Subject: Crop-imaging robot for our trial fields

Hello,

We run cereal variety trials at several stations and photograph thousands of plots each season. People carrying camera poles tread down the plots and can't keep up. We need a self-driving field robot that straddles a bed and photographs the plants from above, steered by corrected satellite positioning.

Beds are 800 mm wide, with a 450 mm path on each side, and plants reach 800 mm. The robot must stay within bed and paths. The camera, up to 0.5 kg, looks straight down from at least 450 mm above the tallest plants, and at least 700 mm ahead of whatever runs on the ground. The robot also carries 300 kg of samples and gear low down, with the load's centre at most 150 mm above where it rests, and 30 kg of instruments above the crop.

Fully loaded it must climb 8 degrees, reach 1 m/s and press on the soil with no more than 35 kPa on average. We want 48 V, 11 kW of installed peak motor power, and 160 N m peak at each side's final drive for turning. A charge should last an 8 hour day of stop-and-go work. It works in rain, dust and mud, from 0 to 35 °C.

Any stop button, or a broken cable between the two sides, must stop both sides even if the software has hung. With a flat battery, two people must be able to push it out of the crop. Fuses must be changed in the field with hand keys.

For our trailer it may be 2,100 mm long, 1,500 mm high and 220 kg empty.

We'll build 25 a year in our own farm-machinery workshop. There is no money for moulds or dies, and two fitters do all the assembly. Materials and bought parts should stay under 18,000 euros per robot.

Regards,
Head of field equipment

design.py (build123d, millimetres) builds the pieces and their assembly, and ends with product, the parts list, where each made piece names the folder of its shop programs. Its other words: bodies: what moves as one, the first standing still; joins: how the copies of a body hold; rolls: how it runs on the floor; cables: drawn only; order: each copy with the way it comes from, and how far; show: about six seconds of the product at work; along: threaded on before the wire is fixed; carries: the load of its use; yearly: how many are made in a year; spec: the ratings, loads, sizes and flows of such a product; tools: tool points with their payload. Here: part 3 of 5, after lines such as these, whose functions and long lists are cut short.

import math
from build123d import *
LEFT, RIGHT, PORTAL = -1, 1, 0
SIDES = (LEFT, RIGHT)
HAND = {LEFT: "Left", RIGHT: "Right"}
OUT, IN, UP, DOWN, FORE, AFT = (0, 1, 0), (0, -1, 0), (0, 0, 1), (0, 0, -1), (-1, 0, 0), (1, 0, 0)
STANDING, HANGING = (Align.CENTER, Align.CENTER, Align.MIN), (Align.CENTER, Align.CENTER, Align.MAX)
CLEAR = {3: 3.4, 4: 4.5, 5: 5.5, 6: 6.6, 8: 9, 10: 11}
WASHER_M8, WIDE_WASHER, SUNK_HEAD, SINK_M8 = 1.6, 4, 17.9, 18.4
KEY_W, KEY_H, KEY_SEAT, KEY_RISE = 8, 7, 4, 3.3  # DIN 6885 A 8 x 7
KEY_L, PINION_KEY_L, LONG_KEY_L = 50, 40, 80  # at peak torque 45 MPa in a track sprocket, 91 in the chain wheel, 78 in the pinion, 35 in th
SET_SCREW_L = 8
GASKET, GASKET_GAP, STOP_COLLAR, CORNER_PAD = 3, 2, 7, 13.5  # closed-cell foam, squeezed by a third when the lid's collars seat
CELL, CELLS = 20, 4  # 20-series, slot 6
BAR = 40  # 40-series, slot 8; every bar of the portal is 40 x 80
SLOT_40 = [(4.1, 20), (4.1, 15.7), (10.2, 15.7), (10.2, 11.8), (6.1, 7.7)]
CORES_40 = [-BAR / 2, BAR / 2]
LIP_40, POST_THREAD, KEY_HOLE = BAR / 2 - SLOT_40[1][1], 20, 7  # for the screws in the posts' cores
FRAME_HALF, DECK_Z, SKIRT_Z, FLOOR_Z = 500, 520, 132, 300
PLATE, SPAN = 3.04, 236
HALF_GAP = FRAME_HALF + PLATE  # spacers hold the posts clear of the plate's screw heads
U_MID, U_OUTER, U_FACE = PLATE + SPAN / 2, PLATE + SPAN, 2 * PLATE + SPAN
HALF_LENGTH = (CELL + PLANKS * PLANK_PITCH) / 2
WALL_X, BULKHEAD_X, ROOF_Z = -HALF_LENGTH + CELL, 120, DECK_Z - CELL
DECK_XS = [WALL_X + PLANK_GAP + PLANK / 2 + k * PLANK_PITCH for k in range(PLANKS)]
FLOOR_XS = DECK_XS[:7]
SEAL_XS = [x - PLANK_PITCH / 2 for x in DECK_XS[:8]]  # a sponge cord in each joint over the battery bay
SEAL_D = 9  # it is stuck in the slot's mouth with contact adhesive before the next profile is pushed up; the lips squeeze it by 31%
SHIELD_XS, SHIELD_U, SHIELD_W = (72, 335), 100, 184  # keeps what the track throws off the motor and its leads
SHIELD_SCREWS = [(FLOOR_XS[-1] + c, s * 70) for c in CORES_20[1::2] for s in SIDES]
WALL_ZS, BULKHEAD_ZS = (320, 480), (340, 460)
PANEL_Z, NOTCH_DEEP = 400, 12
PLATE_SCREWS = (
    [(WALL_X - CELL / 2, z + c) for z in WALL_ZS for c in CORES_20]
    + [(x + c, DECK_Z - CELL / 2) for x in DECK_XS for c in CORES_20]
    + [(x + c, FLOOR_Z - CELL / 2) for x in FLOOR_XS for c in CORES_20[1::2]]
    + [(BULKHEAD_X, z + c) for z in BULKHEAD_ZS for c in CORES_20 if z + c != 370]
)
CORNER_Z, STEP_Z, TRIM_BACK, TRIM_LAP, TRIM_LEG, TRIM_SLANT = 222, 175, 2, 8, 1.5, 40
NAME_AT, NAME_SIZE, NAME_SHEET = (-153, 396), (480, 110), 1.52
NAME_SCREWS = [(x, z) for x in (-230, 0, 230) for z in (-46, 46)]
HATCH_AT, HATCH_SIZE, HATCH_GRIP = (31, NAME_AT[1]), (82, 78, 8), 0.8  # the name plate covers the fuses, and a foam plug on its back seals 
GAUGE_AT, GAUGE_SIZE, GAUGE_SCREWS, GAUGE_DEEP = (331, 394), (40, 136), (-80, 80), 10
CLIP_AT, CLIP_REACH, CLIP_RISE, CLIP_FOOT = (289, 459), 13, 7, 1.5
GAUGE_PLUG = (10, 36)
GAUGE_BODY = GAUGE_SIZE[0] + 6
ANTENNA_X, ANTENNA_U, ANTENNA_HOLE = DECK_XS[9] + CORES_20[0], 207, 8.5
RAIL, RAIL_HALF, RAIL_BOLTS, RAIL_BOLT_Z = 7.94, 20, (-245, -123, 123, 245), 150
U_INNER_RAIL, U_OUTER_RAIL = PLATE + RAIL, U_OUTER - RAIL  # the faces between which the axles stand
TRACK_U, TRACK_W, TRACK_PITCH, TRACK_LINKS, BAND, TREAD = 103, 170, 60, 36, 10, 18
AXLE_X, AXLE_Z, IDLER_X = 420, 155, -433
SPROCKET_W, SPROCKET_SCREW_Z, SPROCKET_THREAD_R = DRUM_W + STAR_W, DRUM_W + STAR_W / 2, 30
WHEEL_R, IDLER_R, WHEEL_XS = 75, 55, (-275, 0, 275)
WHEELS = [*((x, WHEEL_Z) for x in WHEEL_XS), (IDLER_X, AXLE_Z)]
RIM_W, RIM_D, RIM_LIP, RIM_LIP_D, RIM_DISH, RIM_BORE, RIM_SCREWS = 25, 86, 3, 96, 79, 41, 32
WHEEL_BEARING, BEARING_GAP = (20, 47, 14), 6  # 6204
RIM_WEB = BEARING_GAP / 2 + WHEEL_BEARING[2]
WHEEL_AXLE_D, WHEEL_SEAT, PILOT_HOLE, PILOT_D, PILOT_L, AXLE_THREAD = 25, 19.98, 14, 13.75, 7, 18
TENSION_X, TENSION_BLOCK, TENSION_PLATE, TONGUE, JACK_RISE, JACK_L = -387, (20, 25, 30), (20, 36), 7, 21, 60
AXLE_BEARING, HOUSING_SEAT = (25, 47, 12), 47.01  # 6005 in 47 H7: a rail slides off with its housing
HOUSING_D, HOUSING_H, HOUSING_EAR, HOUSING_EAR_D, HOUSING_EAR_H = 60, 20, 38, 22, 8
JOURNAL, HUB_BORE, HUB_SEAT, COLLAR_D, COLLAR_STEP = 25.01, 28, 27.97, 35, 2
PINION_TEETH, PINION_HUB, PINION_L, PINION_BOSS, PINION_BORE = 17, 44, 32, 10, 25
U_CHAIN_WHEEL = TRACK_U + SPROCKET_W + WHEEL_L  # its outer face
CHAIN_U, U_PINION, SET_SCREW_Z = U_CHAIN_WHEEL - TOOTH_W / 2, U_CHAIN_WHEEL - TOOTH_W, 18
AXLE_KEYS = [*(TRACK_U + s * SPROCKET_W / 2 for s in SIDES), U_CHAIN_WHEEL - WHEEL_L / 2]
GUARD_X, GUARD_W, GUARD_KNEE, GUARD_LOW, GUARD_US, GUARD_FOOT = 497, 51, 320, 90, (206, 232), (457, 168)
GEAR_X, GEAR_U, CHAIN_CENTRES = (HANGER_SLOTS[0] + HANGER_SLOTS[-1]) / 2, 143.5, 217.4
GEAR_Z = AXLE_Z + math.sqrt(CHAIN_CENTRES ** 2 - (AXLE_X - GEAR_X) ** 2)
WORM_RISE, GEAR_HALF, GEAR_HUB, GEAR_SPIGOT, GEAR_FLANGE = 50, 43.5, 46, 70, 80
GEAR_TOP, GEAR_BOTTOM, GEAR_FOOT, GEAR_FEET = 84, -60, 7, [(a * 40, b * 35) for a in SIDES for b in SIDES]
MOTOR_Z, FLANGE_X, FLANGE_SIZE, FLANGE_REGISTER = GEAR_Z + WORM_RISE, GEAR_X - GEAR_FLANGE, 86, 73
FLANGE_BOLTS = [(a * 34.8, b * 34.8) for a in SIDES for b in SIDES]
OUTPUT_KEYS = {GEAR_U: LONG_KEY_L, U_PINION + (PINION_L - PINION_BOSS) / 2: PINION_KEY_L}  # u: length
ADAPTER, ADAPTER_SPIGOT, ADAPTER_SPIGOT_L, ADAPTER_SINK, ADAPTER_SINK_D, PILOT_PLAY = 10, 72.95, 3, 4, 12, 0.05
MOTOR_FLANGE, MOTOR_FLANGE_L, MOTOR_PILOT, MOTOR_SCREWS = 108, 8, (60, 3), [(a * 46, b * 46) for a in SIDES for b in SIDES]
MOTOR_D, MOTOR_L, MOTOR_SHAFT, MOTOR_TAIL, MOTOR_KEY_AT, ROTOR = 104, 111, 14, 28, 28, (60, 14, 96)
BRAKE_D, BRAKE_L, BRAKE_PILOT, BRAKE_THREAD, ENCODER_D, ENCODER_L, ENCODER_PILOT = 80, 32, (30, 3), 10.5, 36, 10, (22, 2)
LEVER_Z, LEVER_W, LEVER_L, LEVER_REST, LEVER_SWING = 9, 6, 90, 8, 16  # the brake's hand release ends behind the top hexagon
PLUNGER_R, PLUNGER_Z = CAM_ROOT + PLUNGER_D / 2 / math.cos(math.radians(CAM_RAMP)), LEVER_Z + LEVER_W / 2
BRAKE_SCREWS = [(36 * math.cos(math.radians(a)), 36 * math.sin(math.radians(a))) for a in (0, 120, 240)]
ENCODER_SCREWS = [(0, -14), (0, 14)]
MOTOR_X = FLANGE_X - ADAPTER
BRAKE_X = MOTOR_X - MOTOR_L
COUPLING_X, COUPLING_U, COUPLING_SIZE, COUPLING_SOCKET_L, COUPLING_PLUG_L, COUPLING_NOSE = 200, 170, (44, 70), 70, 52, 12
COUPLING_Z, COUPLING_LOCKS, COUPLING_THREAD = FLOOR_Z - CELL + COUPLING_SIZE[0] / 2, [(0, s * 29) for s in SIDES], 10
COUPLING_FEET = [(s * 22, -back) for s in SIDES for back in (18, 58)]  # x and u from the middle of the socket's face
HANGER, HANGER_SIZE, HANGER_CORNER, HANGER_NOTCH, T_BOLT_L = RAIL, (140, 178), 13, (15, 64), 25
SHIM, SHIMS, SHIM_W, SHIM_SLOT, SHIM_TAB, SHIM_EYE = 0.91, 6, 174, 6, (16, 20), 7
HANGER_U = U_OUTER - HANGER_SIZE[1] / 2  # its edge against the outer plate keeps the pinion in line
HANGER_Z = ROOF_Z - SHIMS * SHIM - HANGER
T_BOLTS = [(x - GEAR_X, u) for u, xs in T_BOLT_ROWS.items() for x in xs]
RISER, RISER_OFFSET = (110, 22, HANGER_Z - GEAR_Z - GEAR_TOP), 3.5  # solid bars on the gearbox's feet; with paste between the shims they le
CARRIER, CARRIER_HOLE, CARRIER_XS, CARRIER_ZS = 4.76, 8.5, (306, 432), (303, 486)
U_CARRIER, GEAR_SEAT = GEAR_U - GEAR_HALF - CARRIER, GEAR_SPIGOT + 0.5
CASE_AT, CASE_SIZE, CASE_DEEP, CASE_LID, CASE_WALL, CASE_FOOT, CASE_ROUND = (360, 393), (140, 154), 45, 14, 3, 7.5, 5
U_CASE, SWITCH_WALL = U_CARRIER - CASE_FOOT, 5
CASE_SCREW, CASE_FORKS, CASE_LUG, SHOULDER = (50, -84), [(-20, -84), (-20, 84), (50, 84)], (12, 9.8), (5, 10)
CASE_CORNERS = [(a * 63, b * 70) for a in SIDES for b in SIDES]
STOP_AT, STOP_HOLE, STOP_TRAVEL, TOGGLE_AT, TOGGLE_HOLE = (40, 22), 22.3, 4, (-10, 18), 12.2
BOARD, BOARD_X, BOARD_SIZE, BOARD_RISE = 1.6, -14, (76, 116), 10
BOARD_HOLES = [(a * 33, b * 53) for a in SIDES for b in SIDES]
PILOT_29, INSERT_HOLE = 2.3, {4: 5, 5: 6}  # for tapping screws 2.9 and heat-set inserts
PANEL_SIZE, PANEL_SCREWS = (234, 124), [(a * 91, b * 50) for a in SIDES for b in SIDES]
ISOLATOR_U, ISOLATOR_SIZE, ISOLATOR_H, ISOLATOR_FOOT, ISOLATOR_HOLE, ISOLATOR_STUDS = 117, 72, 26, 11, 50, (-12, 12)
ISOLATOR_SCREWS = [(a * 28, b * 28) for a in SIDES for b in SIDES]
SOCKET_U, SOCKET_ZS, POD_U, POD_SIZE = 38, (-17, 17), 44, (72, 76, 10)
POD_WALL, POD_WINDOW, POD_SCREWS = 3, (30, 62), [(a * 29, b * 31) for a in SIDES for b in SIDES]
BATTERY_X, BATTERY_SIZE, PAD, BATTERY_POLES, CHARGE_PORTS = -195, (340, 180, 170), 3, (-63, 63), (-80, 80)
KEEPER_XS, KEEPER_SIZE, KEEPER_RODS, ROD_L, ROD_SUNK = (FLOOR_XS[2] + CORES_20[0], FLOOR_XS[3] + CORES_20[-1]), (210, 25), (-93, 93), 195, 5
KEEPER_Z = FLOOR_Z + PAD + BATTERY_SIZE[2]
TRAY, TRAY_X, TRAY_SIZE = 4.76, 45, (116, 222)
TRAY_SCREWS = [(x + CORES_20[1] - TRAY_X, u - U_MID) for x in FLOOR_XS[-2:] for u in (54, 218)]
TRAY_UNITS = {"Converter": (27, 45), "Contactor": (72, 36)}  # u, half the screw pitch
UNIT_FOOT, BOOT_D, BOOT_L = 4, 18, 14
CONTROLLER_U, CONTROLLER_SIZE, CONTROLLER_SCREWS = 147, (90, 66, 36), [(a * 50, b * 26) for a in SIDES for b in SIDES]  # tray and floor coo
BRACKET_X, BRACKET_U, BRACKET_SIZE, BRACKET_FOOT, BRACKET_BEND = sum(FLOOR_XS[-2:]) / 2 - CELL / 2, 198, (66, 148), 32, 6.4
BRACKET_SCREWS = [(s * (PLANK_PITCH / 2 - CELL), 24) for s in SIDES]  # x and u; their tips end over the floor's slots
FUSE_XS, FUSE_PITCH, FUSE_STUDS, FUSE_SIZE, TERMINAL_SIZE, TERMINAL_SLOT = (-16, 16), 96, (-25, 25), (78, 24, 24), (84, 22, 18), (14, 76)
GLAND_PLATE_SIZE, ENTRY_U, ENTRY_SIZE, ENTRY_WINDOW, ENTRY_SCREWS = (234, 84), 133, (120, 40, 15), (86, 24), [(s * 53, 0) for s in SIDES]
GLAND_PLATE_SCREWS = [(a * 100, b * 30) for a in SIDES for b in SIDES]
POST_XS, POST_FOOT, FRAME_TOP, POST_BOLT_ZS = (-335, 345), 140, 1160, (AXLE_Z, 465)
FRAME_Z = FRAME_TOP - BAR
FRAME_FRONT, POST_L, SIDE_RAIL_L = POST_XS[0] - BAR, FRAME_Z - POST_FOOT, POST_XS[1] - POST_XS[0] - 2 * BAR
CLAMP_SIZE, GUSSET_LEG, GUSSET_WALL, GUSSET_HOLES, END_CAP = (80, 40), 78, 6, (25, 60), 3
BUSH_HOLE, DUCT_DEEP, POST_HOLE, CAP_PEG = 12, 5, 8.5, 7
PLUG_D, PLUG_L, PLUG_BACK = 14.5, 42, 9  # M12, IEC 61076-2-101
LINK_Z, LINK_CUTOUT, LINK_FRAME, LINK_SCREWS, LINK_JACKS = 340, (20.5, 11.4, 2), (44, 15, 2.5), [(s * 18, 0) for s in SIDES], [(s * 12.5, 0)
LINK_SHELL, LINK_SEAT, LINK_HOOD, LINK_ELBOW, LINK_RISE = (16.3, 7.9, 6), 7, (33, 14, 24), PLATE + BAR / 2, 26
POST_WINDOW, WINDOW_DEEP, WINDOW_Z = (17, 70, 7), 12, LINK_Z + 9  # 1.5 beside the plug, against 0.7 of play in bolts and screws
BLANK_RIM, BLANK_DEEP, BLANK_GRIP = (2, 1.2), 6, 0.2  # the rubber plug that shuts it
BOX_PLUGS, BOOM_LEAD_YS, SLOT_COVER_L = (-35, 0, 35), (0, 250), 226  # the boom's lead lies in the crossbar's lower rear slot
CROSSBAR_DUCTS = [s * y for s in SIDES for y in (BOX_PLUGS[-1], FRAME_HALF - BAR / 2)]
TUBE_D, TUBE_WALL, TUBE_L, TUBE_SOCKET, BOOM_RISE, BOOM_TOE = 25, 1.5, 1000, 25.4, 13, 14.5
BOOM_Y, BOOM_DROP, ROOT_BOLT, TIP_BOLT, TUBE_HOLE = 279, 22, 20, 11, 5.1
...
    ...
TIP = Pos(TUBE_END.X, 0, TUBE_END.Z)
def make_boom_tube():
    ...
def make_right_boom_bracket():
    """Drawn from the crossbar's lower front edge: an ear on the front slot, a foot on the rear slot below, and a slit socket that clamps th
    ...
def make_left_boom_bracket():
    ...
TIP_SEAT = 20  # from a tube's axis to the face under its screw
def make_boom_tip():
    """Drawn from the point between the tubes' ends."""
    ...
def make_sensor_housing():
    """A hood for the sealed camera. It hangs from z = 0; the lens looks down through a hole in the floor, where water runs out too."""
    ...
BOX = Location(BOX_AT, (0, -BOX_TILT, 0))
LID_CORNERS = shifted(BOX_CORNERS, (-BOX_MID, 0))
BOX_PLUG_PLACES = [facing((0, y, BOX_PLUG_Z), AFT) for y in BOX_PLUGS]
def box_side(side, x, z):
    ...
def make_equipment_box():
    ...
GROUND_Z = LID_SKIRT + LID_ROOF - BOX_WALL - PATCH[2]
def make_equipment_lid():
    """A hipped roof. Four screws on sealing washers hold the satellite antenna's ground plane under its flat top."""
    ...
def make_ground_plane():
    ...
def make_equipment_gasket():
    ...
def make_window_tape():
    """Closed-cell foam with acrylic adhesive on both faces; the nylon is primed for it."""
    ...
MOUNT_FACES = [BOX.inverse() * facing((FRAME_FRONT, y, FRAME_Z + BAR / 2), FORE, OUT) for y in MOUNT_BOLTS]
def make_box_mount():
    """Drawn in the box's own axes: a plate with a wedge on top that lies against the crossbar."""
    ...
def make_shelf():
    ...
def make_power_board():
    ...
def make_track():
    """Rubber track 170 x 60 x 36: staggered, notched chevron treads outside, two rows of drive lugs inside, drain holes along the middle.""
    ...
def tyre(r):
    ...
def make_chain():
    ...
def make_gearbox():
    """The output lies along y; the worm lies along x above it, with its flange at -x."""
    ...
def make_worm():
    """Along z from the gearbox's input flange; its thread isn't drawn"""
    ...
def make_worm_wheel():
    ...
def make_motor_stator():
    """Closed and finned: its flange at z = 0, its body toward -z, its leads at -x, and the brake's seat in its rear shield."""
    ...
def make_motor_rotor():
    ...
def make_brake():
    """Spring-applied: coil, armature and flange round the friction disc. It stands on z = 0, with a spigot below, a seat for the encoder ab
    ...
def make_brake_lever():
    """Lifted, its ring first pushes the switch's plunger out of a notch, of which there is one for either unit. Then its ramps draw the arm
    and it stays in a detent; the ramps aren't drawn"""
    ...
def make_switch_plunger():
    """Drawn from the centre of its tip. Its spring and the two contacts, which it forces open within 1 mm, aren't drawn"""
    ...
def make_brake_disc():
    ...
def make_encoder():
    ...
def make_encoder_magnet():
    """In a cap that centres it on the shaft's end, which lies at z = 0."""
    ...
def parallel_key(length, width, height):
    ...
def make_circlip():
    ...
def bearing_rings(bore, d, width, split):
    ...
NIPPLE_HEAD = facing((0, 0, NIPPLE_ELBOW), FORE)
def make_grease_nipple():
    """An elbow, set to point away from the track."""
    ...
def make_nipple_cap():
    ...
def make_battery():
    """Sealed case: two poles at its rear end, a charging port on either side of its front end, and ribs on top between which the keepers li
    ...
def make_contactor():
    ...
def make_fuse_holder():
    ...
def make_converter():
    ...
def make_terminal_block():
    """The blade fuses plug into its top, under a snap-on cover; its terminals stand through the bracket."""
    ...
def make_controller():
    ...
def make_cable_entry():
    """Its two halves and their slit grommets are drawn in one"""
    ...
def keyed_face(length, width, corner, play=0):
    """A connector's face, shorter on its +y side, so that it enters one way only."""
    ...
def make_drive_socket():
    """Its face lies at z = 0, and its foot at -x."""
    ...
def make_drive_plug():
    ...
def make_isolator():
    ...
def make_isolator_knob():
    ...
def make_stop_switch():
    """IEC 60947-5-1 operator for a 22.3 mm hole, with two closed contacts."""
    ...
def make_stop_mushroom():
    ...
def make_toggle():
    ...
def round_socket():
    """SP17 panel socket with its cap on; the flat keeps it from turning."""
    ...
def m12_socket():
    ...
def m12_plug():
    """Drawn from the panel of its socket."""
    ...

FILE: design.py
def make_unit_socket():
    """A D-sub in a frame with a gasket, which lies on z = 0; x points up."""
    (length, width, high), shell = LINK_FRAME, keyed_face(*LINK_SHELL[:2], 2)
    with BuildPart() as part:
        with BuildSketch():
            RectangleRounded(length, width, 3)
            holes(LINK_SCREWS, CLEAR[3])
        extrude(amount=high)
        extrude(shell, high + LINK_SHELL[2])
        with BuildSketch():
            RectangleRounded(LINK_CUTOUT[0] - 1, LINK_CUTOUT[1] - 1, LINK_CUTOUT[2])
        extrude(amount=-PLUG_BACK)
        with Locations(*((x, y, LINK_SEAT) for x, y in LINK_JACKS)):
            Cylinder(2.5, LINK_SEAT, align=HANGING)
            Hole(3 / 2, LINK_SEAT - 0.4)
    return part.part


def make_link_plug():
    """Drawn from the panel of its socket; the lead leaves at +x."""
    (length, width, high), shell, mouth = LINK_HOOD, keyed_face(*LINK_SHELL[:2], 2.6, 0.6), keyed_face(*LINK_SHELL[:2], 2.1, 0.1)
    with BuildPart() as part:
        with BuildSketch(Plane.XY.offset(LINK_SEAT)):
            RectangleRounded(length, width, 4)
        extrude(amount=high)
        with BuildSketch(Plane.XY.offset(LINK_FRAME[2] + 0.5)):
            add(shell)
        extrude(amount=LINK_SHELL[2])
        extrude(mouth, LINK_FRAME[2] + LINK_SHELL[2] + 0.2, mode=Mode.SUBTRACT)
        with Locations(facing((0, 0, LINK_ELBOW), AFT)):
            Cylinder(4.5, LINK_RISE, align=STANDING)
        with Locations(*LINK_JACKS):
            Hole(CLEAR[3] / 2)
    return part.part


def make_post_plug():
    """Its rim lies on z = 0."""
    with BuildPart() as part:
        for over, deep in (BLANK_RIM, (BLANK_GRIP, -BLANK_DEEP)):
            with BuildSketch():
                RectangleRounded(*POST_WINDOW)
                offset(amount=over)
            extrude(amount=deep)
        with BuildSketch():
            RectangleRounded(*POST_WINDOW)
            offset(amount=-1.5)
        extrude(amount=-BLANK_DEEP, mode=Mode.SUBTRACT)
    return part.part


def make_gauge_plug():
    """Both halves of an M8 coupling, drawn in one"""
    r, half = GAUGE_PLUG[0] / 2, GAUGE_PLUG[1] / 2
    return shaft([(r - 2, -half), (r, 5 - half), (r, half - 5), (r - 2, half)])


def make_service_port():
    with BuildPart() as part:
        with BuildSketch():
            RectangleRounded(38, 38, 3)
        extrude(amount=7)
        chamfer(part.edges().group_by(Axis.Z)[-1], 1.5)
        Cylinder(11, 14, align=HANGING)
    return part.part


def make_power_button():
    return turned([(0, -14), (6, -14), (6, 0), (7.5, 0), (7.5, 3), (5, 3), (5, 7), (4, 8), (0, 8)])


def make_gauge():
    with BuildPart() as part:
        Box(GAUGE_BODY, 2 * GAUGE_SCREWS[1] + 12, GAUGE_DEEP, align=HANGING)
        with BuildSketch():
            RectangleRounded(GAUGE_SIZE[0] - 0.6, GAUGE_SIZE[1] - 0.6, 7.7)
        extrude(amount=PLATE)
        with Locations((0, 0, PLATE)):
            with GridLocations(0, 12, 1, 10):
                Box(28, 9, 1, align=HANGING, mode=Mode.SUBTRACT)
        with Locations(*((0, y) for y in GAUGE_SCREWS)):
            Hole(3 / 2, 7)
    return part.part


def make_antenna():
    return turned([(0, -CELL - 7), (4, -CELL - 7), (4, 0), (18, 0), (18, 3), (16, 5), (0, 5.5)])


def make_cable_clip():
    with BuildPart() as part:
        with Locations((5, 0)):
            Box(22, 10, CLIP_FOOT, align=STANDING)
        with Locations(facing((CLIP_REACH, 0, CLIP_RISE), OUT)):
            Cylinder(GAUGE_PLUG[0] / 2 + CLIP_FOOT, 10)
            Cylinder(GAUGE_PLUG[0] / 2, 10, mode=Mode.SUBTRACT)
        Hole(CLEAR[5] / 2)
    return part.part


def make_grommet():
    r = BUSH_HOLE / 2
    return turned([(4, -PLATE - 2), (r - 0.5, -PLATE - 2), (r + 0.75, -PLATE - 0.5), (r + 0.75, -PLATE), (r, -PLATE), (r, 0), (8, 0), (8, 1.5), (4, 1.5)])


def gland(d, flats, cap, high, bore):
    body = turned([(bore / 2, -8), (d / 2, -8), (d / 2, 5.5), (cap / 2, 5.5), (cap / 2, high - 6), (d / 2, high), (bore / 2, high)])
    with BuildPart() as part:
        add(body)
        with BuildSketch():
            RegularPolygon(flats / 2, 6, major_radius=False)
            Circle(bore / 2, mode=Mode.SUBTRACT)
        extrude(amount=3.5)
    return part.part


def make_computer():
    with BuildPart() as part:
        Box(76, 128, 3, align=STANDING)
        Box(76, 106, 44, align=STANDING)
        with Locations((0, 0, 44)):
            with GridLocations(0, 10, 1, 10):
                Box(76, 4, 8, align=HANGING, mode=Mode.SUBTRACT)
        with Locations(*COMPUTER_SCREWS):
            Hole(CLEAR[3] / 2)
    return part.part


def make_fan():
    """Its rotor isn't drawn"""
    with BuildPart() as part:
        with BuildSketch():
            RectangleRounded(*FAN_SIZE[:2], 3)
            Circle(FAN_SIZE[0] / 2 - 1.5, mode=Mode.SUBTRACT)
            Circle(10)
            Rectangle(FAN_SIZE[0] - 2, 2)
            holes(FAN_SCREWS, 3)
        extrude(amount=FAN_SIZE[2])
    return part.part


def cased(length, width, high):
    with BuildPart() as part:
        with BuildSketch():
            RectangleRounded(length, width, min(length, width) / 8)
        extrude(amount=high)
    return part.part


def make_stereo_camera():
    with BuildPart() as part:
        Box(25, 90, 25, align=STANDING)
        fillet(part.edges().filter_by(Axis.X), 6)
        with Locations(*(facing((0, y, 0), DOWN) for y in STEREO_SCREWS)):
            Hole(3 / 2, 7)
    return part.part


def make_boom_camera():
    with BuildPart() as part:
        Box(24, 24, 16, align=HANGING)
        Cylinder(7, 25, align=HANGING)
        with Locations(*CAMERA_SCREWS):
            Hole(3 / 2, 7)
    return part.part


def pane(length, width):
    with BuildPart() as part:
        Box(length, width, 2, align=STANDING)
    return part.part


# ---------------------------------------------------------------- bought: frame fittings and fasteners

def make_corner_bracket():
    leg, wall = GUSSET_LEG, GUSSET_WALL
    cheek = outline([(0, 0), (leg, 0), (leg, 3), (3, leg), (0, leg)])
    with BuildPart() as part:
        extrude(cheek, BAR / 2 - 1, both=True)
        with Locations((wall, wall)):
            Box(leg, leg, BAR - 10, align=(Align.MIN, Align.MIN, Align.CENTER), mode=Mode.SUBTRACT)
        with Locations(*(facing((s, 0, 0), IN) for s in GUSSET_HOLES), *(facing((0, s, 0), FORE) for s in GUSSET_HOLES)):
            Hole(CLEAR[8] / 2, wall)
    return part.part


def make_end_cap():
    with BuildPart() as part:
        with BuildSketch():
            RectangleRounded(2 * BAR, BAR, 3)
        extrude(amount=END_CAP)
        with Locations(*((c, 0) for c in CORES_40)):
            Cylinder(CAP_PEG / 2, 8, align=HANGING)
    return part.part


def make_deck_seal():
    return plug(SEAL_D, SPAN)


def make_slot_cover():
    """It lies along x, flush with the profile's face at z = 0."""
    half = SLOT_40[0][0]
    section = outline(both_halves([(half, 0), (half, -LIP_40), (half + 0.6, -LIP_40), (half - 0.4, -LIP_40 - 1.5), (half - 1.2, -LIP_40 - 1.5), (half - 1.2, -1.2)]), Plane.YZ)
    with BuildPart() as part:
        extrude(section, SLOT_COVER_L / 2, both=True)
    return part.part


def slot_nut(d, length, half_section):
    """It lies along x; z = 0 is the profile's face."""
    section = outline(both_halves(half_section), Plane.YZ)
    with BuildPart() as part:
        extrude(section, length / 2, both=True)
        Hole(d / 2)
    return part.part


NUT_5 = (5, 10, [(2.95, -0.8), (2.95, -1.8), (5, -1.8), (5, -3.4), (3.4, -5)])
NUT_8 = (8, 20, [(3.95, -3.3), (3.95, -4.3), (8, -4.3), (8, -8), (5.7, -10.3)])


def make_t_bolt():
    """Its head stands across the slot, which runs along x; z = 0 is the profile's face."""
    head = NUT_5[2][2:]
    section = outline(both_halves(head), Plane.YZ)
    with BuildPart() as part:
        extrude(section, 2.9, both=True)
        with Locations((0, 0, head[0][1])):
            Cylinder(5 / 2, T_BOLT_L, align=STANDING)
    return part.part


def socket_head(d, length, head, key, depth):
    blank = turned([(0, -length), (0.4 * d, -length), (d / 2, 0.1 * d - length), (d / 2, 0), *head, (0, head[-1][1])])
    with BuildPart() as part:
        add(blank)
        if key:
            with BuildSketch(Plane.XY.offset(head[-1][1])):
                RegularPolygon(key / 2, 6, major_radius=False)
            extrude(amount=-depth, mode=Mode.SUBTRACT)
    return part.part


def button_screw(d, length):
    head, key, high = {3: 5.7, 4: 7.6, 5: 9.5, 6: 10.5, 8: 14}[d] / 2, {3: 2, 4: 2.5, 5: 3, 6: 4, 8: 5}[d], 0.55 * d
    return socket_head(d, length, [(head, 0), (head, 0.15 * high), (0.85 * head, 0.5 * high), (0.45 * head, high)], key, 0.5 * high)


def cap_screw(d, length):
    head, key = {3: 5.5, 4: 7, 5: 8.5, 6: 10, 10: 16}[d] / 2, {3: 2.5, 4: 3, 5: 4, 6: 5, 10: 8}[d]
    return socket_head(d, length, [(head, 0), (head, 0.9 * d), (0.9 * head, d)], key, 0.55 * d)


def shoulder_screw():
    """Its shoulder seats on z = 0."""
    (d, length), top = SHOULDER, SHOULDER[1] + 4
    blank = turned([(0, -4.5), (2, -4.5), (2, 0), (d / 2, 0), (d / 2, length), (4.5, length), (4.5, top), (0, top)])
    with BuildPart() as part:
        add(blank)
        with BuildSketch(Plane.XY.offset(top)):
            RegularPolygon(2.5 / 2, 6, major_radius=False)
        extrude(amount=-2.5, mode=Mode.SUBTRACT)
    return part.part


def sunk_screw(d, length):
    blank = turned([(0, -length), (0.4 * d, -length), (d / 2, 0.1 * d - length), (d / 2, (d - SUNK_HEAD) / 2), (SUNK_HEAD / 2, 0), (0, 0)])
    with BuildPart() as part:
        add(blank)
        with BuildSketch():
            RegularPolygon(5 / 2, 6, major_radius=False)
        extrude(amount=-3, mode=Mode.SUBTRACT)
    return part.part


def tapping_screw(d, length):
    return socket_head(d, length, [(0.95 * d, 0), (0.95 * d, 0.45 * d), (0.6 * d, 0.8 * d)], 0, 0)


def hex_bolt(length):
    with BuildPart() as part:
        with BuildSketch():
            RegularPolygon(13 / 2, 6, major_radius=False)
        extrude(amount=5.3)
        Cylinder(8 / 2, length, align=HANGING)
    return part.part


def hex_nut(d, flats, high):
    with BuildPart() as part:
        with BuildSketch():
            RegularPolygon(flats / 2, 6, major_radius=False)
            Circle(d / 2, mode=Mode.SUBTRACT)
        extrude(amount=high)
    return part.part


def insert(d, length):
    return turned([(d / 2, 0), (d / 2, -length), (INSERT_HOLE[d] / 2, -length), (INSERT_HOLE[d] / 2, 0)])


def plug(d, length):
    with BuildPart() as part:
        Cylinder(d / 2, length, align=HANGING)
    return part.part


# ---------------------------------------------------------------- where every copy stands

def point(side, x, u, z):
    return x, side * (HALF_GAP + u), z


def way(side, direction):
    return direction[0], side * direction[1], direction[2]


def lifted(places, height):
    return [p * Pos(0, 0, height) for p in places]


def on(place, points, height=0):
    return [place * Pos(x, y, height) for x, y in points]

def unit_places(side):
    def at(x, u, z, axis=UP, across=None):
        return facing(point(side, x, u, z), way(side, axis), across and way(side, across))

    def upright(u, thickness=0, x=0, z=0):
        """For a piece drawn in side view, which is the same in both units."""
        return facing(point(side, x, u + (thickness if side == RIGHT else 0), z), IN)

    def level(x, u, z, thickness):
        """For a flat piece whose y runs outward: it is turned over in the left unit."""
        return at(x, u, z) if side == RIGHT else at(x, u, z + thickness, DOWN)

    def on_plates(points):
        return [at(x, u, z, axis) for u, axis in ((0, IN), (U_FACE, OUT)) for x, z in points]

    rails = [(U_INNER_RAIL, OUT), (U_OUTER_RAIL, IN)]
    rims = [at(x, TRACK_U, z, axis, across) for x, z in WHEELS for axis, across in ((OUT, AFT), (IN, UP))]
    axle_ends = [at(x, u, z, axis) for u, axis in ((PLATE, IN), (U_OUTER, OUT)) for x, z in WHEELS]
    housings = [at(AXLE_X, u, AXLE_Z, axis) for u, axis in rails]
    tensioners = [at(TENSION_X, u, AXLE_Z, axis) for u, axis in rails]
    tension_plates = [p * facing((0, 0, -RAIL), DOWN) for p in tensioners]
    axle = at(AXLE_X, 0, AXLE_Z, OUT)
    axle_keys = [axle * facing((HUB_BORE / 2 - KEY_SEAT, 0, u), AFT) for u in AXLE_KEYS]
    output = at(GEAR_X, 0, GEAR_Z, OUT, (PINION_WAY.X, 0, PINION_WAY.Y))
    output_keys = [output * facing((PINION_BORE / 2 - KEY_SEAT, 0, u), AFT) for u in OUTPUT_KEYS]
    set_screws = [*((axle, HUB_BORE, TRACK_U + s * SPROCKET_SCREW_Z) for s in SIDES), (axle, HUB_BORE, U_CHAIN_WHEEL - SET_SCREW_Z), (output, PINION_BORE, U_PINION + SET_SCREW_Z)]
    motor, brake = at(MOTOR_X, GEAR_U, MOTOR_Z, AFT), at(BRAKE_X, GEAR_U, MOTOR_Z, FORE)
    coupling = at(COUPLING_X, COUPLING_U, COUPLING_Z, OUT, UP)
    entry = at(BULKHEAD_X - CELL / 2 - TRAY, ENTRY_U, PANEL_Z, FORE, OUT)
    bracket = facing(point(side, BRACKET_X, BRACKET_U - TRAY, FLOOR_Z + TRAY), way(side, OUT), (-side, 0, 0))
    case = at(CASE_AT[0], U_CASE, CASE_AT[1], IN)
    on_case = lambda y, z: case * case_wall(side * y, z)
    stop, toggle = on_case(*STOP_AT), on_case(*TOGGLE_AT)
    lugs = lambda points, height: on(case, [(x, side * y) for x, y in points], height)
    panel, isolator = at(WALL_X, U_MID, PANEL_Z, AFT, OUT), at(WALL_X, ISOLATOR_U, PANEL_Z, FORE, OUT)
    bulkhead = at(BULKHEAD_X - CELL / 2, U_MID, PANEL_Z, FORE, OUT)
    gauge = at(GAUGE_AT[0], U_OUTER, GAUGE_AT[1], OUT)
    t_bolts = [at(GEAR_X + x, HANGER_U + u, ROOF_Z, DOWN, OUT) for x, u in T_BOLTS]
    feet = [at(GEAR_X + x, GEAR_U + u, GEAR_Z + GEAR_TOP) for x, u in GEAR_FEET]
    rods = [at(x, U_MID + u, FLOOR_Z, UP, OUT) for x in KEEPER_XS for u in KEEPER_RODS]
    shield_nuts = [at(x, SHIELD_U + u, FLOOR_Z - CELL, DOWN, OUT) for x, u in SHIELD_SCREWS]
    pod, link = at(WALL_X, POD_U, PANEL_Z, FORE, OUT), at(POST_XS[0], 0, LINK_Z, IN, UP)
    sockets = [at(WALL_X - POD_SIZE[2], SOCKET_U, PANEL_Z + z, FORE, OUT) for z in SOCKET_ZS]
    tray_nuts = [at(TRAY_X + x, U_MID + u, FLOOR_Z, UP, OUT) for x, u in TRAY_SCREWS]
    panel_nuts, bulkhead_nuts = on(panel, PANEL_SCREWS), on(bulkhead, GLAND_PLATE_SCREWS)
    guard_nuts = [at(HALF_LENGTH, u, DECK_Z - CELL / 2, AFT, OUT) for u in GUARD_US]
    spacers = [at(x, 0, z, IN) for x in POST_XS for z in POST_BOLT_ZS]
    clamps = lifted(spacers, PLATE + BAR)
    trim_u, trim_x = U_OUTER + PLATE / 2, HALF_LENGTH - TRIM_BACK
    return {
        "Inner plate": [upright(0, PLATE)],
        "Outer plate": [upright(U_OUTER, PLATE)],
        "Plate screw": on_plates(PLATE_SCREWS),
        "Rail bolt": on_plates([(x, RAIL_BOLT_Z) for x in RAIL_BOLTS]),
        "Name plate": [upright(U_FACE, NAME_SHEET, *NAME_AT)],
        "Name plate screw": [at(x, U_FACE + NAME_SHEET, z, OUT) for x, z in shifted(NAME_SCREWS, NAME_AT)],
        "Hatch seal": [upright(U_FACE - GASKET, GASKET, *HATCH_AT)],
        "Rear trim": [upright(trim_u, 0, trim_x, CORNER_Z)],
        "Front trim": [facing(point(side, -trim_x, trim_u, CORNER_Z), OUT, FORE)],
        "Gauge": [gauge],
        "Gauge screw": on(gauge, [(0, y) for y in GAUGE_SCREWS], PLATE),
        "Cable clip": [at(CLIP_AT[0], U_OUTER, CLIP_AT[1], IN, FORE)],
        "Clip screw": [at(CLIP_AT[0], U_FACE, CLIP_AT[1], OUT)],
        "Gauge plug": [at(CLIP_AT[0] - CLIP_REACH, U_OUTER - CLIP_RISE, CLIP_AT[1])],
        "Clip nut": [at(CLIP_AT[0], U_OUTER - CLIP_FOOT, CLIP_AT[1], IN, UP)],
        # Front wall 2, bulkhead 2, floor 7, deck over the battery 7, deck over the motor 2
        "Profile": [*(at(x, PLATE, z, OUT, UP) for x, zs in ((WALL_X - CELL / 2, WALL_ZS), (BULKHEAD_X, BULKHEAD_ZS)) for z in zs),
                    *(at(x, PLATE, FLOOR_Z - CELL / 2, OUT) for x in FLOOR_XS),
                    *(at(x, PLATE, DECK_Z - CELL / 2, OUT) for x in DECK_XS[:9])],
        "Antenna profile": [at(DECK_XS[9], PLATE, DECK_Z - CELL / 2, OUT)],
        "Rear profile": [upright(PLATE, SPAN, DECK_XS[10], DECK_Z - CELL / 2)],
        "Deck seal": [at(x, PLATE, DECK_Z - CELL / 2, IN) for x in SEAL_XS],
        "Mud shield": [level(0, SHIELD_U, FLOOR_Z - CELL - PLATE, PLATE)],
        "Shield screw": lifted(shield_nuts, PLATE),
        "Drive socket": [coupling],
        "Drive socket screw": [at(COUPLING_X + x, COUPLING_U + u, FLOOR_Z - CELL - PLATE, DOWN) for x, u in COUPLING_FEET],
        "Drive plug": [coupling],
        "Drive plug screw": on(coupling, COUPLING_LOCKS, COUPLING_PLUG_L),
        "Antenna": [at(ANTENNA_X, ANTENNA_U, DECK_Z)],
        "Antenna nut": [at(ANTENNA_X, ANTENNA_U, ROOF_Z, DOWN)],
        "Rail": [upright(PLATE, RAIL), upright(U_OUTER_RAIL, RAIL)],
        "Track": [upright(TRACK_U)],
        "Rim half": rims[:6],
        "Idler rim half": rims[6:],
        "Tyre": rims[:6:2],
        "Idler tyre": rims[6:7],
        "Rim screw": [p for rim in rims for p in on(rim, [(s * RIM_SCREWS, 0) for s in SIDES], RIM_WEB)],
        "Wheel bearing inner": lifted(rims, BEARING_GAP / 2),
        "Wheel bearing outer": lifted(rims, BEARING_GAP / 2),
        "Bearing spacer": lifted(rims[::2], -BEARING_GAP / 2),
        "Centring ring": lifted(rims[::2], -CENTRING_RING[2] / 2),
        "Wheel axle": [at(x, U_INNER_RAIL, z, OUT) for x, z in WHEELS],
        "Axle spacer": [at(x, U_INNER_RAIL, z, OUT) for x, z in WHEELS],
        "Axle washer": axle_ends,
        "Axle bolt": lifted(axle_ends, WIDE_WASHER),
        "Tension block": tensioners,
        "Tension plate": tension_plates,
        "Tension bolt": lifted(tension_plates, RAIL),
        "Jack screw": [p * facing((IDLER_X + WHEEL_AXLE_D / 2 + JACK_L - TENSION_X, 0, JACK_RISE), AFT) for p in tensioners],
        "Jack nut": [p * facing((TENSION_BLOCK[0] / 2, 0, JACK_RISE), AFT) for p in tensioners],
        "Bearing housing": housings,
        "Housing screw": [p for housing in housings for p in on(housing, HOUSING_SCREWS, HOUSING_EAR_H)],
        "Grease nipple": [housing * NIPPLE for housing in housings],
        "Nipple cap": [housing * NIPPLE * NIPPLE_HEAD for housing in housings],
        "Axle bearing inner": lifted(housings, HOUSING_H - AXLE_BEARING[2]),
        "Axle bearing outer": lifted(housings, HOUSING_H - AXLE_BEARING[2]),
        "Drive axle": [axle],
        "Key": axle_keys,
        "Long key": output_keys[:1],
        "Pinion key": output_keys[1:],
        "Track sprocket": [at(AXLE_X, TRACK_U, AXLE_Z, axis) for axis in (IN, OUT)],
        "Chain wheel": [at(AXLE_X, U_CHAIN_WHEEL, AXLE_Z, IN)],
        "Set screw": [place * facing((bore / 2 - KEY_SEAT + KEY_H + SET_SCREW_L, 0, u), AFT) for place, bore, u in set_screws],
        "Chain": [upright(CHAIN_U)],
        f"{HAND[side]} chain guard": [at(0, U_FACE, 0, IN)],
        "Guard screw": [*lifted(guard_nuts, PLATE), at(GUARD_FOOT[0], U_FACE, GUARD_FOOT[1], OUT)],
        "Pinion": lifted([output], U_PINION),
        "Output shaft": [output],
        "Circlip": lifted([output], GEAR_U - GEAR_HUB - 1.2),
        "Gearbox": [at(GEAR_X, GEAR_U, GEAR_Z)],
        "Worm wheel": lifted([output], GEAR_U),
        "Worm": lifted([motor], ADAPTER),
        "Gearbox bolt": [at(x, U_CARRIER, z, IN) for x, z in CARRIER_BOLTS],
        "Carrier plate": [upright(U_CARRIER, CARRIER)],
        "Hanger": [at(GEAR_X, HANGER_U, HANGER_Z, UP, (side, 0, 0))],
        "Chain shim": [at(GEAR_X, HANGER_U, ROOF_Z - k * SHIM, axis) for k in range(1, SHIMS, 2) for axis in (DOWN, UP)],
        "T-bolt": t_bolts,
        "Hanger nut": lifted(t_bolts, ROOF_Z - HANGER_Z),
        "Riser": [at(GEAR_X, GEAR_U + u - s * RISER_OFFSET, GEAR_Z + GEAR_TOP, UP, (s * side, 0, 0)) for s, (_, u) in zip(SIDES, GEAR_FEET)],
        "Riser screw": lifted(feet, RISER[2] + HANGER - (SINK_M8 - SUNK_HEAD) / 2),
        "Foot bar": [at(GEAR_X, GEAR_U + u, GEAR_Z + GEAR_TOP - GEAR_FOOT, DOWN) for _, u in GEAR_FEET[:2]],
        "Motor adapter": [motor],
        "Adapter screw": [p * facing((0, 0, ADAPTER_SINK), DOWN) for p in on(motor, FLANGE_BOLTS)],
        "Motor stator": [motor],
        "Motor rotor": [motor],
        "Motor screw": [p * facing((0, 0, -MOTOR_FLANGE_L), DOWN) for p in on(motor, MOTOR_SCREWS)],
        "Motor key": [motor * facing((MOTOR_SHAFT / 2 - 3, 0, MOTOR_KEY_AT), AFT)],
        "Brake": [brake],
        "Brake disc": [brake],
        "Brake lever": [at(BRAKE_X - LEVER_Z, GEAR_U, MOTOR_Z, FORE, (0, *polar(1, LEVER_REST)))],
        "Switch plunger": [at(BRAKE_X - PLUNGER_Z, GEAR_U, MOTOR_Z + PLUNGER_R)],
        "Brake screw": on(brake, BRAKE_SCREWS, BRAKE_L),
        "Encoder magnet": [at(MOTOR_X - MOTOR_L - MOTOR_TAIL, GEAR_U, MOTOR_Z, FORE)],
        "Encoder": lifted([brake], BRAKE_L),
        "Encoder screw": on(brake, ENCODER_SCREWS, BRAKE_L + ENCODER_L),
        f"{HAND[side]} control box": [case],
        "Control box screw": lugs([CASE_SCREW], CASE_LUG[1] - CASE_FOOT),
        "Shoulder screw": lugs(CASE_FORKS, -CASE_FOOT),
        "Control gasket": lifted([case], CASE_DEEP - (GASKET - GASKET_GAP) / 2),
        "Control lid": lifted([case], CASE_DEEP + GASKET_GAP),
        "Lid insert": on(case, CASE_CORNERS, CASE_DEEP),
        "Lid screw": on(case, CASE_CORNERS, CASE_DEEP + GASKET_GAP + CASE_LID - 5),
        "Control board": [case * Pos(BOARD_X, 0, BOARD_RISE)],
        "Board screw": on(case * Pos(BOARD_X, 0), BOARD_HOLES, BOARD_RISE + BOARD),
        "Small gland": [case * place for place in CASE_GLAND_PLACES],
        "Gland nut": [case * place * facing((0, 0, -CASE_WALL), DOWN) for place in CASE_GLAND_PLACES],
        "Stop switch": [stop],
        "Stop mushroom": [stop],
        "Nut M22": [stop * facing((0, 0, -SWITCH_WALL), DOWN)],
        "Toggle": [toggle * Rot(0, 0, 90)],
        "Nut M12": [toggle],
        "Switch panel": [panel],
        "Panel screw": lifted(panel_nuts, PLATE),
        "Isolator": [isolator],
        "Isolator knob": lifted([isolator * Rot(0, 0, 90)], ISOLATOR_H + 14),
        "Isolator screw": on(isolator, ISOLATOR_SCREWS, ISOLATOR_FOOT),
        "Isolator nut": [p * facing((0, 0, -PLATE), DOWN) for p in on(isolator, ISOLATOR_SCREWS)],
        "Socket pod": [pod],
        "Pod screw": [p * facing((0, 0, -PLATE), DOWN) for p in on(pod, POD_SCREWS)],
        "Power socket": sockets[:1],
        "Charge socket": sockets[1:],
        "Nut M17": [socket * facing((0, 0, -POD_WALL), DOWN) for socket in sockets],
        "Gland plate": [bulkhead],
        "Cable entry": [entry],
        "Entry screw": on(entry, ENTRY_SCREWS, ENTRY_SIZE[2]),
        "Tray screw": lifted(bulkhead_nuts + tray_nuts, TRAY),
        "Slot nut M5": panel_nuts + bulkhead_nuts + rods + tray_nuts + shield_nuts + guard_nuts,
        "Battery pad": [at(BATTERY_X, U_MID, FLOOR_Z)],
        "Battery": [at(BATTERY_X, U_MID, FLOOR_Z + PAD)],
        "Battery keeper": [at(x, U_MID, KEEPER_Z, UP, OUT) for x in KEEPER_XS],
        "Tie rod": lifted(rods, ROD_L - ROD_SUNK),
        "Rod nut": rods,
        "Keeper nut": lifted(rods, KEEPER_Z + RAIL - FLOOR_Z),
        "Tray": [level(TRAY_X, U_MID, FLOOR_Z, TRAY)],
        **{name: [at(TRAY_X, u, FLOOR_Z + TRAY)] for name, (u, _) in TRAY_UNITS.items()},
        "Controller": [at(TRAY_X, CONTROLLER_U, FLOOR_Z + TRAY)],
        "Foot screw": [at(TRAY_X + x, u, FLOOR_Z + TRAY + UNIT_FOOT) for x, u in FOOT_SCREWS],
        "Fuse bracket": [bracket],
        "Bracket screw": [at(BRACKET_X + x, BRACKET_U + u, FLOOR_Z + 2 * TRAY) for x, u in BRACKET_SCREWS],
        **{name: [at(BRACKET_X + x, BRACKET_U, HATCH_AT[1], OUT, UP)] for name, x in zip(("Fuse holder", "Terminal block"), FUSE_XS)},
        "Fuse screw": on(bracket, FUSE_THREADS, TRAY + UNIT_FOOT),
        "Unit socket": [link],
        "Unit socket screw": on(link, LINK_SCREWS, LINK_FRAME[2]),
        "Link plug": [link],
        "Link plug screw": on(link, LINK_JACKS, LINK_SEAT + LINK_HOOD[2]),
        "Post plug": [at(POST_XS[0], -PLATE - BAR, WINDOW_Z, IN)],
        "Backing plate": [upright(PLATE, RAIL, x, POST_BOLT_ZS[1]) for x in POST_XS],
        "Backing screw": [at(x, 0, z, IN) for x, z in BACKING_SCREWS],
        "Post spacer": spacers,
        **{name: [at(x, -PLATE - BAR / 2, POST_FOOT, UP, (side, 0, 0))] for name, x in zip(("Front post", "Post"), POST_XS)},
        "Clamp plate": clamps,
        "Post bolt": [p for clamp in clamps for p in on(clamp, [(c, 0) for c in CORES_40], PLATE)],
    }


# Corner brackets: first those under the crossbars, then those under the side rails
GUSSETS = [((x + a * BAR / 2, s * (FRAME_HALF - BAR), FRAME_Z), (0, -s, 0)) for x, a in zip(POST_XS, SIDES) for s in SIDES] \
    + [((x - a * BAR, s * (FRAME_HALF - BAR / 2), FRAME_Z), (-a, 0, 0)) for s in SIDES for x, a in zip(POST_XS, SIDES)]


def portal_places():
    under = [facing(Vector(corner) + Vector(along) * s, DOWN, along) for corner, along in GUSSETS for s in GUSSET_HOLES]
    beside = [facing(Vector(corner) + Vector(DOWN) * s, along, UP) for corner, along in GUSSETS for s in GUSSET_HOLES]
    boom = [facing((FRAME_FRONT, s * BOOM_Y, FRAME_Z + BAR / 2), FORE, OUT) for s in SIDES] + [facing((FRAME_FRONT + 1.5 * BAR, s * BOOM_Y, FRAME_Z), DOWN, OUT) for s in SIDES]
    hung = boom + [BOX * face for face in MOUNT_FACES]
    tubes = [tube_place(s, tube_root(s)) for s in SIDES]
    sensor = TIP * Pos(SENSOR_X, 0, TIP_TOP - TIP_PLATE)
    lid, shelf = BOX * Pos(BOX_MID, 0, BOX_SIZE[2] + GASKET_GAP), SHELF_Z + PLATE
    port, button, sockets = BOX * box_side(LEFT, *PORT_AT), BOX * box_side(LEFT, *BUTTON_AT), [BOX * box_side(RIGHT, *at) for at in DATA_SOCKETS]
    within, plugs = facing((0, 0, -BOX_WALL), DOWN), [BOX * place for place in BOX_PLUG_PLACES]
    eye = BOX * facing((BOX_WALL - BOX_SIZE[0], 0, EYE_Z), AFT, OUT)
    pinches = [tube * Pos(0, s * PINCH_AT[0], PINCH_AT[1]) for s, tube in zip(SIDES, tubes)]
    return {
        "Crossbar": [facing((x, 0, FRAME_Z + BAR / 2), OUT) for x in POST_XS],
        "Side rail": [facing((sum(POST_XS) / 2, s * (FRAME_HALF - BAR), FRAME_Z + BAR / 2), AFT, OUT) for s in SIDES],
        "End cap": [facing((x, s * FRAME_HALF, FRAME_Z + BAR / 2), (0, s, 0)) for s in SIDES for x in POST_XS],
        "Corner bracket": [facing(corner, tuple(Vector(along).cross(Vector(DOWN))), along) for corner, along in GUSSETS],
        "Grommet": [facing((POST_XS[0], y, FRAME_Z), DOWN) for y in CROSSBAR_DUCTS],
        "Core screw": [Pos(x + c, y, FRAME_Z + LIP_40) for x in POST_XS for c, y in CORE_SCREWS],
        "Slot nut M8": under + beside + hung,
        "Corner screw": lifted(under + beside, GUSSET_WALL),
        "Boom washer": lifted(hung, BOOM_EAR),
        "Boom bolt": lifted(hung, BOOM_EAR + WASHER_M8),
        **{f"{HAND[s]} boom bracket": [Pos(FRAME_FRONT, s * BOOM_Y, FRAME_Z)] for s in SIDES},
        "Boom tube": tubes,
        "Root bolt": [tube * facing((SOCKET_W / 2, 0, ROOT_BOLT), AFT) for tube in tubes],
        "Root nut": [tube * facing((-SOCKET_W / 2, 0, ROOT_BOLT), FORE) for tube in tubes],
        "Pinch bolt": [p * facing((PINCH_LUG[0] / 2, 0, 0), AFT) for p in pinches],
        "Pinch nut": [p * facing((-PINCH_LUG[0] / 2, 0, 0), FORE) for p in pinches],
        "Slot cover": [facing((POST_XS[0] + CORES_40[1], sum(BOOM_LEAD_YS) / 2, FRAME_Z), DOWN, OUT)],
        "Boom tip": [TIP],
        "Tip screw": [tube * facing((TIP_SEAT, 0, TUBE_L - TIP_BOLT), AFT) for tube in tubes],
        "Sensor housing": [sensor],
        "Sensor screw": on(sensor, SENSOR_SCREWS, TIP_PLATE - 3),
        "Boom camera": [sensor],
        "Camera screw": on(sensor, CAMERA_SCREWS, TIP_PLATE - 3),
        "Box mount": [BOX],
        "Equipment box": [BOX],
        "Box insert": [BOX * facing((0, y, z), AFT) for y, z in BOX_SCREWS],
        "Box screw": [BOX * facing((MOUNT, y, z), AFT) for y, z in BOX_SCREWS],
        "Link socket": plugs[::2],
        "Box plug": plugs[::2],
        "Camera socket": plugs[1:2],
        "Camera plug": plugs[1:2],
        "Gland nut": [place * within for place in plugs],
        "Fan": on(BOX, [FAN_AT], BOX_WALL),
        "Fan screw": [BOX * facing((x, y, 0), DOWN) for x, y in shifted(FAN_SCREWS, FAN_AT)],
        "Equipment gasket": lifted([lid], -(GASKET + GASKET_GAP) / 2),
        "Equipment lid": [lid],
        "Lid insert": on(BOX, BOX_CORNERS, BOX_SIZE[2]),
        "Lid screw": on(lid, LID_CORNERS, 9),
        "Satellite antenna": lifted([lid], GROUND_Z),
        "Ground plane": lifted([lid], GROUND_Z - PLATE),
        "Sealing washer": on(lid, GROUND_SCREWS, GROUND_Z + GROUND_BOSS),
        "Ground plane screw": on(lid, GROUND_SCREWS, GROUND_Z + GROUND_BOSS + ROOF_SEAL[2]),
        "Window tape": [eye],
        "Camera window": lifted([eye], PANE_TAPE),
        "Service port": [port],
        "Nut M22": [port * within],
        "Power button": [button],
        "Nut M12": [button * within],
        "Data socket": sockets,
        "Nut M17": [socket * within for socket in sockets],
        "Computer": [BOX * Pos(COMPUTER_X, 0, FLOOR_BOSS)],
        "Power board": [BOX * Pos(POWER_X, 0, FLOOR_BOSS)],
        "Board screw": on(BOX * Pos(COMPUTER_X, 0), COMPUTER_SCREWS, FLOOR_BOSS + 3) + on(BOX * Pos(POWER_X, 0), POWER_HOLES, FLOOR_BOSS + BOARD) + on(BOX, SHELF_SCREWS, shelf),
        "Shelf": lifted([BOX], SHELF_Z),
        "Stereo camera": [BOX * Pos(STEREO_X, 0, shelf)],
        "Stereo camera screw": [BOX * facing((STEREO_X, y, SHELF_Z), DOWN) for y in STEREO_SCREWS],
        "Autopilot": on(BOX, [AUTOPILOT_AT], shelf),
        "Receiver": on(BOX, [RECEIVER_AT], shelf),
    }


PLACES = {LEFT: unit_places(LEFT), RIGHT: unit_places(RIGHT), PORTAL: portal_places()}


def copies(piece, shape):
    return [place * shape for group in PLACES.values() for place in group.get(piece, [])]


def named(piece, owner):
    """The names of a piece's copies in one unit, or on the portal."""
    owners = list(PLACES)
    before = sum(len(PLACES[k].get(piece, [])) for k in owners[:owners.index(owner)])
    return [f"{piece}-{before + k + 1}" for k in range(len(PLACES[owner][piece]))]


if __name__ == "__main__":
    wheel_bearing, axle_bearing = bearing_rings(*WHEEL_BEARING, 28.6), bearing_rings(*AXLE_BEARING, 32)
    assembly = Compound(children=[
        *copies("Inner plate", make_inner_plate()),  # Inner plate
        *copies("Outer plate", make_outer_plate()),  # Outer plate
        *copies("Name plate", make_name_plate()),  # Name plate
        *copies("Hatch seal", make_hatch_seal()),  # Hatch seal
        *copies("Profile", make_profile()),  # Profile
        *copies("Antenna profile", make_antenna_profile()),  # Antenna profile
        *copies("Rear profile", make_rear_profile()),  # Rear profile
        *copies("Deck seal", make_deck_seal()),  # Deck seal
        *copies("Mud shield", make_mud_shield()),  # Mud shield
        *copies("Rear trim", make_rear_trim()),  # Rear trim
        *copies("Front trim", make_front_trim()),  # Front trim
        *copies("Rail", make_rail()),  # Rail
        *copies("Track", make_track()),  # Track
        *copies("Rim half", make_rim_half()),  # Rim half
        *copies("Idler rim half", make_rim_half()),  # Idler rim half
        *copies("Tyre", tyre(WHEEL_R)),  # Tyre
        *copies("Idler tyre", tyre(IDLER_R)),  # Idler tyre
        *copies("Wheel bearing inner", wheel_bearing[0]),  # Wheel bearing inner
        *copies("Wheel bearing outer", wheel_bearing[1]),  # Wheel bearing outer
        *copies("Bearing spacer", make_bearing_spacer()),  # Bearing spacer
        *copies("Centring ring", make_centring_ring()),  # Centring ring
        *copies("Wheel axle", make_wheel_axle()),  # Wheel axle
        *copies("Axle spacer", make_axle_spacer()),  # Axle spacer
        *copies("Tension block", make_tension_block()),  # Tension block
        *copies("Tension plate", make_tension_plate()),  # Tension plate
        *copies("Bearing housing", make_bearing_housing()),  # Bearing housing
        *copies("Grease nipple", make_grease_nipple()),  # Grease nipple
        *copies("Nipple cap", make_nipple_cap()),  # Nipple cap
        *copies("Axle bearing inner", axle_bearing[0]),  # Axle bearing inner
        *copies("Axle bearing outer", axle_bearing[1]),  # Axle bearing outer
        *copies("Drive axle", make_drive_axle()),  # Drive axle
        *copies("Key", parallel_key(KEY_L, KEY_W, KEY_H)),  # Key
        *copies("Long key", parallel_key(LONG_KEY_L, KEY_W, KEY_H)),  # Long key
        *copies("Pinion key", parallel_key(PINION_KEY_L, KEY_W, KEY_H)),  # Pinion key
        *copies("Track sprocket", make_track_sprocket()),  # Track sprocket
        *copies("Chain wheel", make_chain_wheel()),  # Chain wheel
        *copies("Left chain guard", make_left_chain_guard()),  # Left chain guard
        *copies("Right chain guard", make_right_chain_guard()),  # Right chain guard
        *copies("Chain", make_chain()),  # Chain
        *copies("Pinion", make_pinion()),  # Pinion
        *copies("Output shaft", make_output_shaft()),  # Output shaft
        *copies("Circlip", make_circlip()),  # Circlip
        *copies("Gearbox", make_gearbox()),  # Gearbox

        *copies("Worm wheel", make_worm_wheel()),  # Worm wheel
        *copies("Worm", make_worm()),  # Worm
        *copies("Hanger", make_hanger()),  # Hanger
        *copies("Chain shim", make_chain_shim()),  # Chain shim
        *copies("Riser", make_riser()),  # Riser
        *copies("Foot bar", make_foot_bar()),  # Foot bar
        *copies("Carrier plate", make_carrier_plate()),  # Carrier plate
        *copies("Motor adapter", make_motor_adapter()),  # Motor adapter
        *copies("Motor stator", make_motor_stator()),  # Motor stator
        *copies("Motor rotor", make_motor_rotor()),  # Motor rotor
        *copies("Motor key", parallel_key(20, 5, 5)),  # Motor key
        *copies("Brake", make_brake()),  # Brake
        *copies("Brake disc", make_brake_disc()),  # Brake disc
        *copies("Brake lever", make_brake_lever()),  # Brake lever
        *copies("Switch plunger", make_switch_plunger()),  # Switch plunger
        *copies("Encoder magnet", make_encoder_magnet()),  # Encoder magnet
        *copies("Encoder", make_encoder()),  # Encoder
        *copies("Controller", make_controller()),  # Controller
        *copies("Drive socket", make_drive_socket()),  # Drive socket
        *copies("Drive plug", make_drive_plug()),  # Drive plug
        *copies("Left control box", make_left_control_box()),  # Left control box
        *copies("Right control box", make_right_control_box()),  # Right control box
        *copies("Control gasket", make_control_gasket()),  # Control gasket
        *copies("Control lid", make_control_lid()),  # Control lid
        *copies("Control board", make_control_board()),  # Control board
        *copies("Stop switch", make_stop_switch()),  # Stop switch
        *copies("Stop mushroom", make_stop_mushroom()),  # Stop mushroom
        *copies("Toggle", make_toggle()),  # Toggle
        *copies("Gauge", make_gauge()),  # Gauge
        *copies("Gauge plug", make_gauge_plug()),  # Gauge plug
        *copies("Antenna", make_antenna()),  # Antenna
        *copies("Cable clip", make_cable_clip()),  # Cable clip
        *copies("Grommet", make_grommet()),  # Grommet
        *copies("Slot cover", make_slot_cover()),  # Slot cover
        *copies("Link socket", m12_socket()),  # Link socket
        *copies("Camera socket", m12_socket()),  # Camera socket
        *copies("Unit socket", make_unit_socket()),  # Unit socket
        *copies("Link plug", make_link_plug()),  # Link plug
        *copies("Post plug", make_post_plug()),  # Post plug
        *copies("Box plug", m12_plug()),  # Box plug
        *copies("Camera plug", m12_plug()),  # Camera plug
        *copies("Small gland", gland(12, 15, 16.7, 22, 6.5)),  # Small gland
        *copies("Gland nut", hex_nut(12, 15, 3)),  # Gland nut
        *copies("Switch panel", make_switch_panel()),  # Switch panel
        *copies("Isolator", make_isolator()),  # Isolator
        *copies("Isolator knob", make_isolator_knob()),  # Isolator knob
        *copies("Socket pod", make_socket_pod()),  # Socket pod
        *copies("Power socket", round_socket()),  # Power socket
        *copies("Charge socket", round_socket()),  # Charge socket
        *copies("Gland plate", make_gland_plate()),  # Gland plate
        *copies("Cable entry", make_cable_entry()),  # Cable entry
        *copies("Battery pad", make_battery_pad()),  # Battery pad
        *copies("Battery", make_battery()),  # Battery
        *copies("Battery keeper", make_battery_keeper()),  # Battery keeper
        *copies("Tray", make_tray()),  # Tray
        *copies("Fuse bracket", make_fuse_bracket()),  # Fuse bracket
        *copies("Terminal block", make_terminal_block()),  # Terminal block
        *copies("Contactor", make_contactor()),  # Contactor
        *copies("Converter", make_converter()),  # Converter
        *copies("Fuse holder", make_fuse_holder()),  # Fuse holder
        *copies("Post", make_post()),  # Post
        *copies("Front post", make_front_post()),  # Front post
        *copies("Clamp plate", make_clamp_plate()),  # Clamp plate
        *copies("Post spacer", make_clamp_plate()),  # Post spacer
        *copies("Backing plate", make_backing_plate()),  # Backing plate
        *copies("Crossbar", make_crossbar()),  # Crossbar
        *copies("Side rail", make_side_rail()),  # Side rail
        *copies("End cap", make_end_cap()),  # End cap
        *copies("Corner bracket", make_corner_bracket()),  # Corner bracket
        *copies("Left boom bracket", make_left_boom_bracket()),  # Left boom bracket
        *copies("Right boom bracket", make_right_boom_bracket()),  # Right boom bracket
        *copies("Boom tube", make_boom_tube()),  # Boom tube
        *copies("Boom tip", make_boom_tip()),  # Boom tip
        *copies("Sensor housing", make_sensor_housing()),  # Sensor housing
        *copies("Boom camera", make_boom_camera()),  # Boom camera
        *copies("Box mount", make_box_mount()),  # Box mount
        *copies("Equipment box", make_equipment_box()),  # Equipment box
        *copies("Equipment gasket", make_equipment_gasket()),  # Equipment gasket
        *copies("Equipment lid", make_equipment_lid()),  # Equipment lid
        *copies("Window tape", make_window_tape()),  # Window tape
        *copies("Camera window", pane(*PANE_SIZE)),  # Camera window
        *copies("Satellite antenna", cased(*PATCH)),  # Satellite antenna
        *copies("Ground plane", make_ground_plane()),  # Ground plane
        *copies("Fan", make_fan()),  # Fan
        *copies("Service port", make_service_port()),  # Service port
        *copies("Power button", make_power_button()),  # Power button
        *copies("Data socket", round_socket()),  # Data socket
        *copies("Computer", make_computer()),  # Computer
        *copies("Power board", make_power_board()),  # Power board
        *copies("Shelf", make_shelf()),  # Shelf
        *copies("Stereo camera", make_stereo_camera()),  # Stereo camera
        *copies("Autopilot", cased(44, 94, 31)),  # Autopilot
        *copies("Receiver", cased(44, 34, 14)),  # Receiver
        *copies("Plate screw", button_screw(5, 12)),  # Plate screw
        *copies("Name plate screw", button_screw(3, 5)),  # Name plate screw
        *copies("Gauge screw", button_screw(3, 8)),  # Gauge screw
        *copies("Clip screw", button_screw(5, 12)),  # Clip screw
        *copies("Clip nut", hex_nut(5, 8, 6.2)),  # Clip nut
        *copies("Antenna nut", hex_nut(8, 13, 4)),  # Antenna nut
        *copies("Rail bolt", cap_screw(10, 16)),  # Rail bolt
        *copies("Rim screw", cap_screw(5, 30)),  # Rim screw
        *copies("Axle washer", ring(8.4, 23, WIDE_WASHER)),  # Axle washer
        *copies("Axle bolt", hex_bolt(20)),  # Axle bolt
        *copies("Tension bolt", hex_bolt(20)),  # Tension bolt
        *copies("Jack screw", hex_bolt(JACK_L)),  # Jack screw
        *copies("Jack nut", hex_nut(8, 13, 4)),  # Jack nut
        *copies("Housing screw", button_screw(8, 16)),  # Housing screw
        *copies("Set screw", plug(6, SET_SCREW_L)),  # Set screw
        *copies("Gearbox bolt", button_screw(8, 16)),  # Gearbox bolt
        *copies("T-bolt", make_t_bolt()),  # T-bolt
        *copies("Hanger nut", hex_nut(5, 8, 6.2)),  # Hanger nut
        *copies("Riser screw", sunk_screw(8, 60)),  # Riser screw
        *copies("Adapter screw", button_screw(6, 16)),  # Adapter screw
        *copies("Motor screw", cap_screw(6, 16)),  # Motor screw
        *copies("Brake screw", cap_screw(4, 40)),  # Brake screw
        *copies("Encoder screw", cap_screw(3, 16)),  # Encoder screw
        *copies("Control box screw", button_screw(4, 14)),  # Control box screw
        *copies("Shoulder screw", shoulder_screw()),  # Shoulder screw
        *copies("Lid insert", insert(4, 6)),  # Lid insert
        *copies("Lid screw", cap_screw(4, 16)),  # Lid screw
        *copies("Board screw", tapping_screw(2.9, 9.5)),  # Board screw
        *copies("Nut M22", hex_nut(22, 27, 5)),  # Nut M22
        *copies("Nut M17", hex_nut(17, 22, 4)),  # Nut M17
        *copies("Nut M12", hex_nut(12, 15, 3)),  # Nut M12
        *copies("Panel screw", button_screw(5, 8)),  # Panel screw
        *copies("Shield screw", button_screw(5, 8)),  # Shield screw
        *copies("Guard screw", button_screw(5, 8)),  # Guard screw
        *copies("Backing screw", button_screw(5, 10)),  # Backing screw
        *copies("Pod screw", tapping_screw(2.9, 9.5)),  # Pod screw
        *copies("Isolator screw", cap_screw(4, 20)),  # Isolator screw
        *copies("Isolator nut", hex_nut(4, 7, 5)),  # Isolator nut
        *copies("Tie rod", plug(5, ROD_L)),  # Tie rod
        *copies("Rod nut", hex_nut(5, 8, 2.5)),  # Rod nut
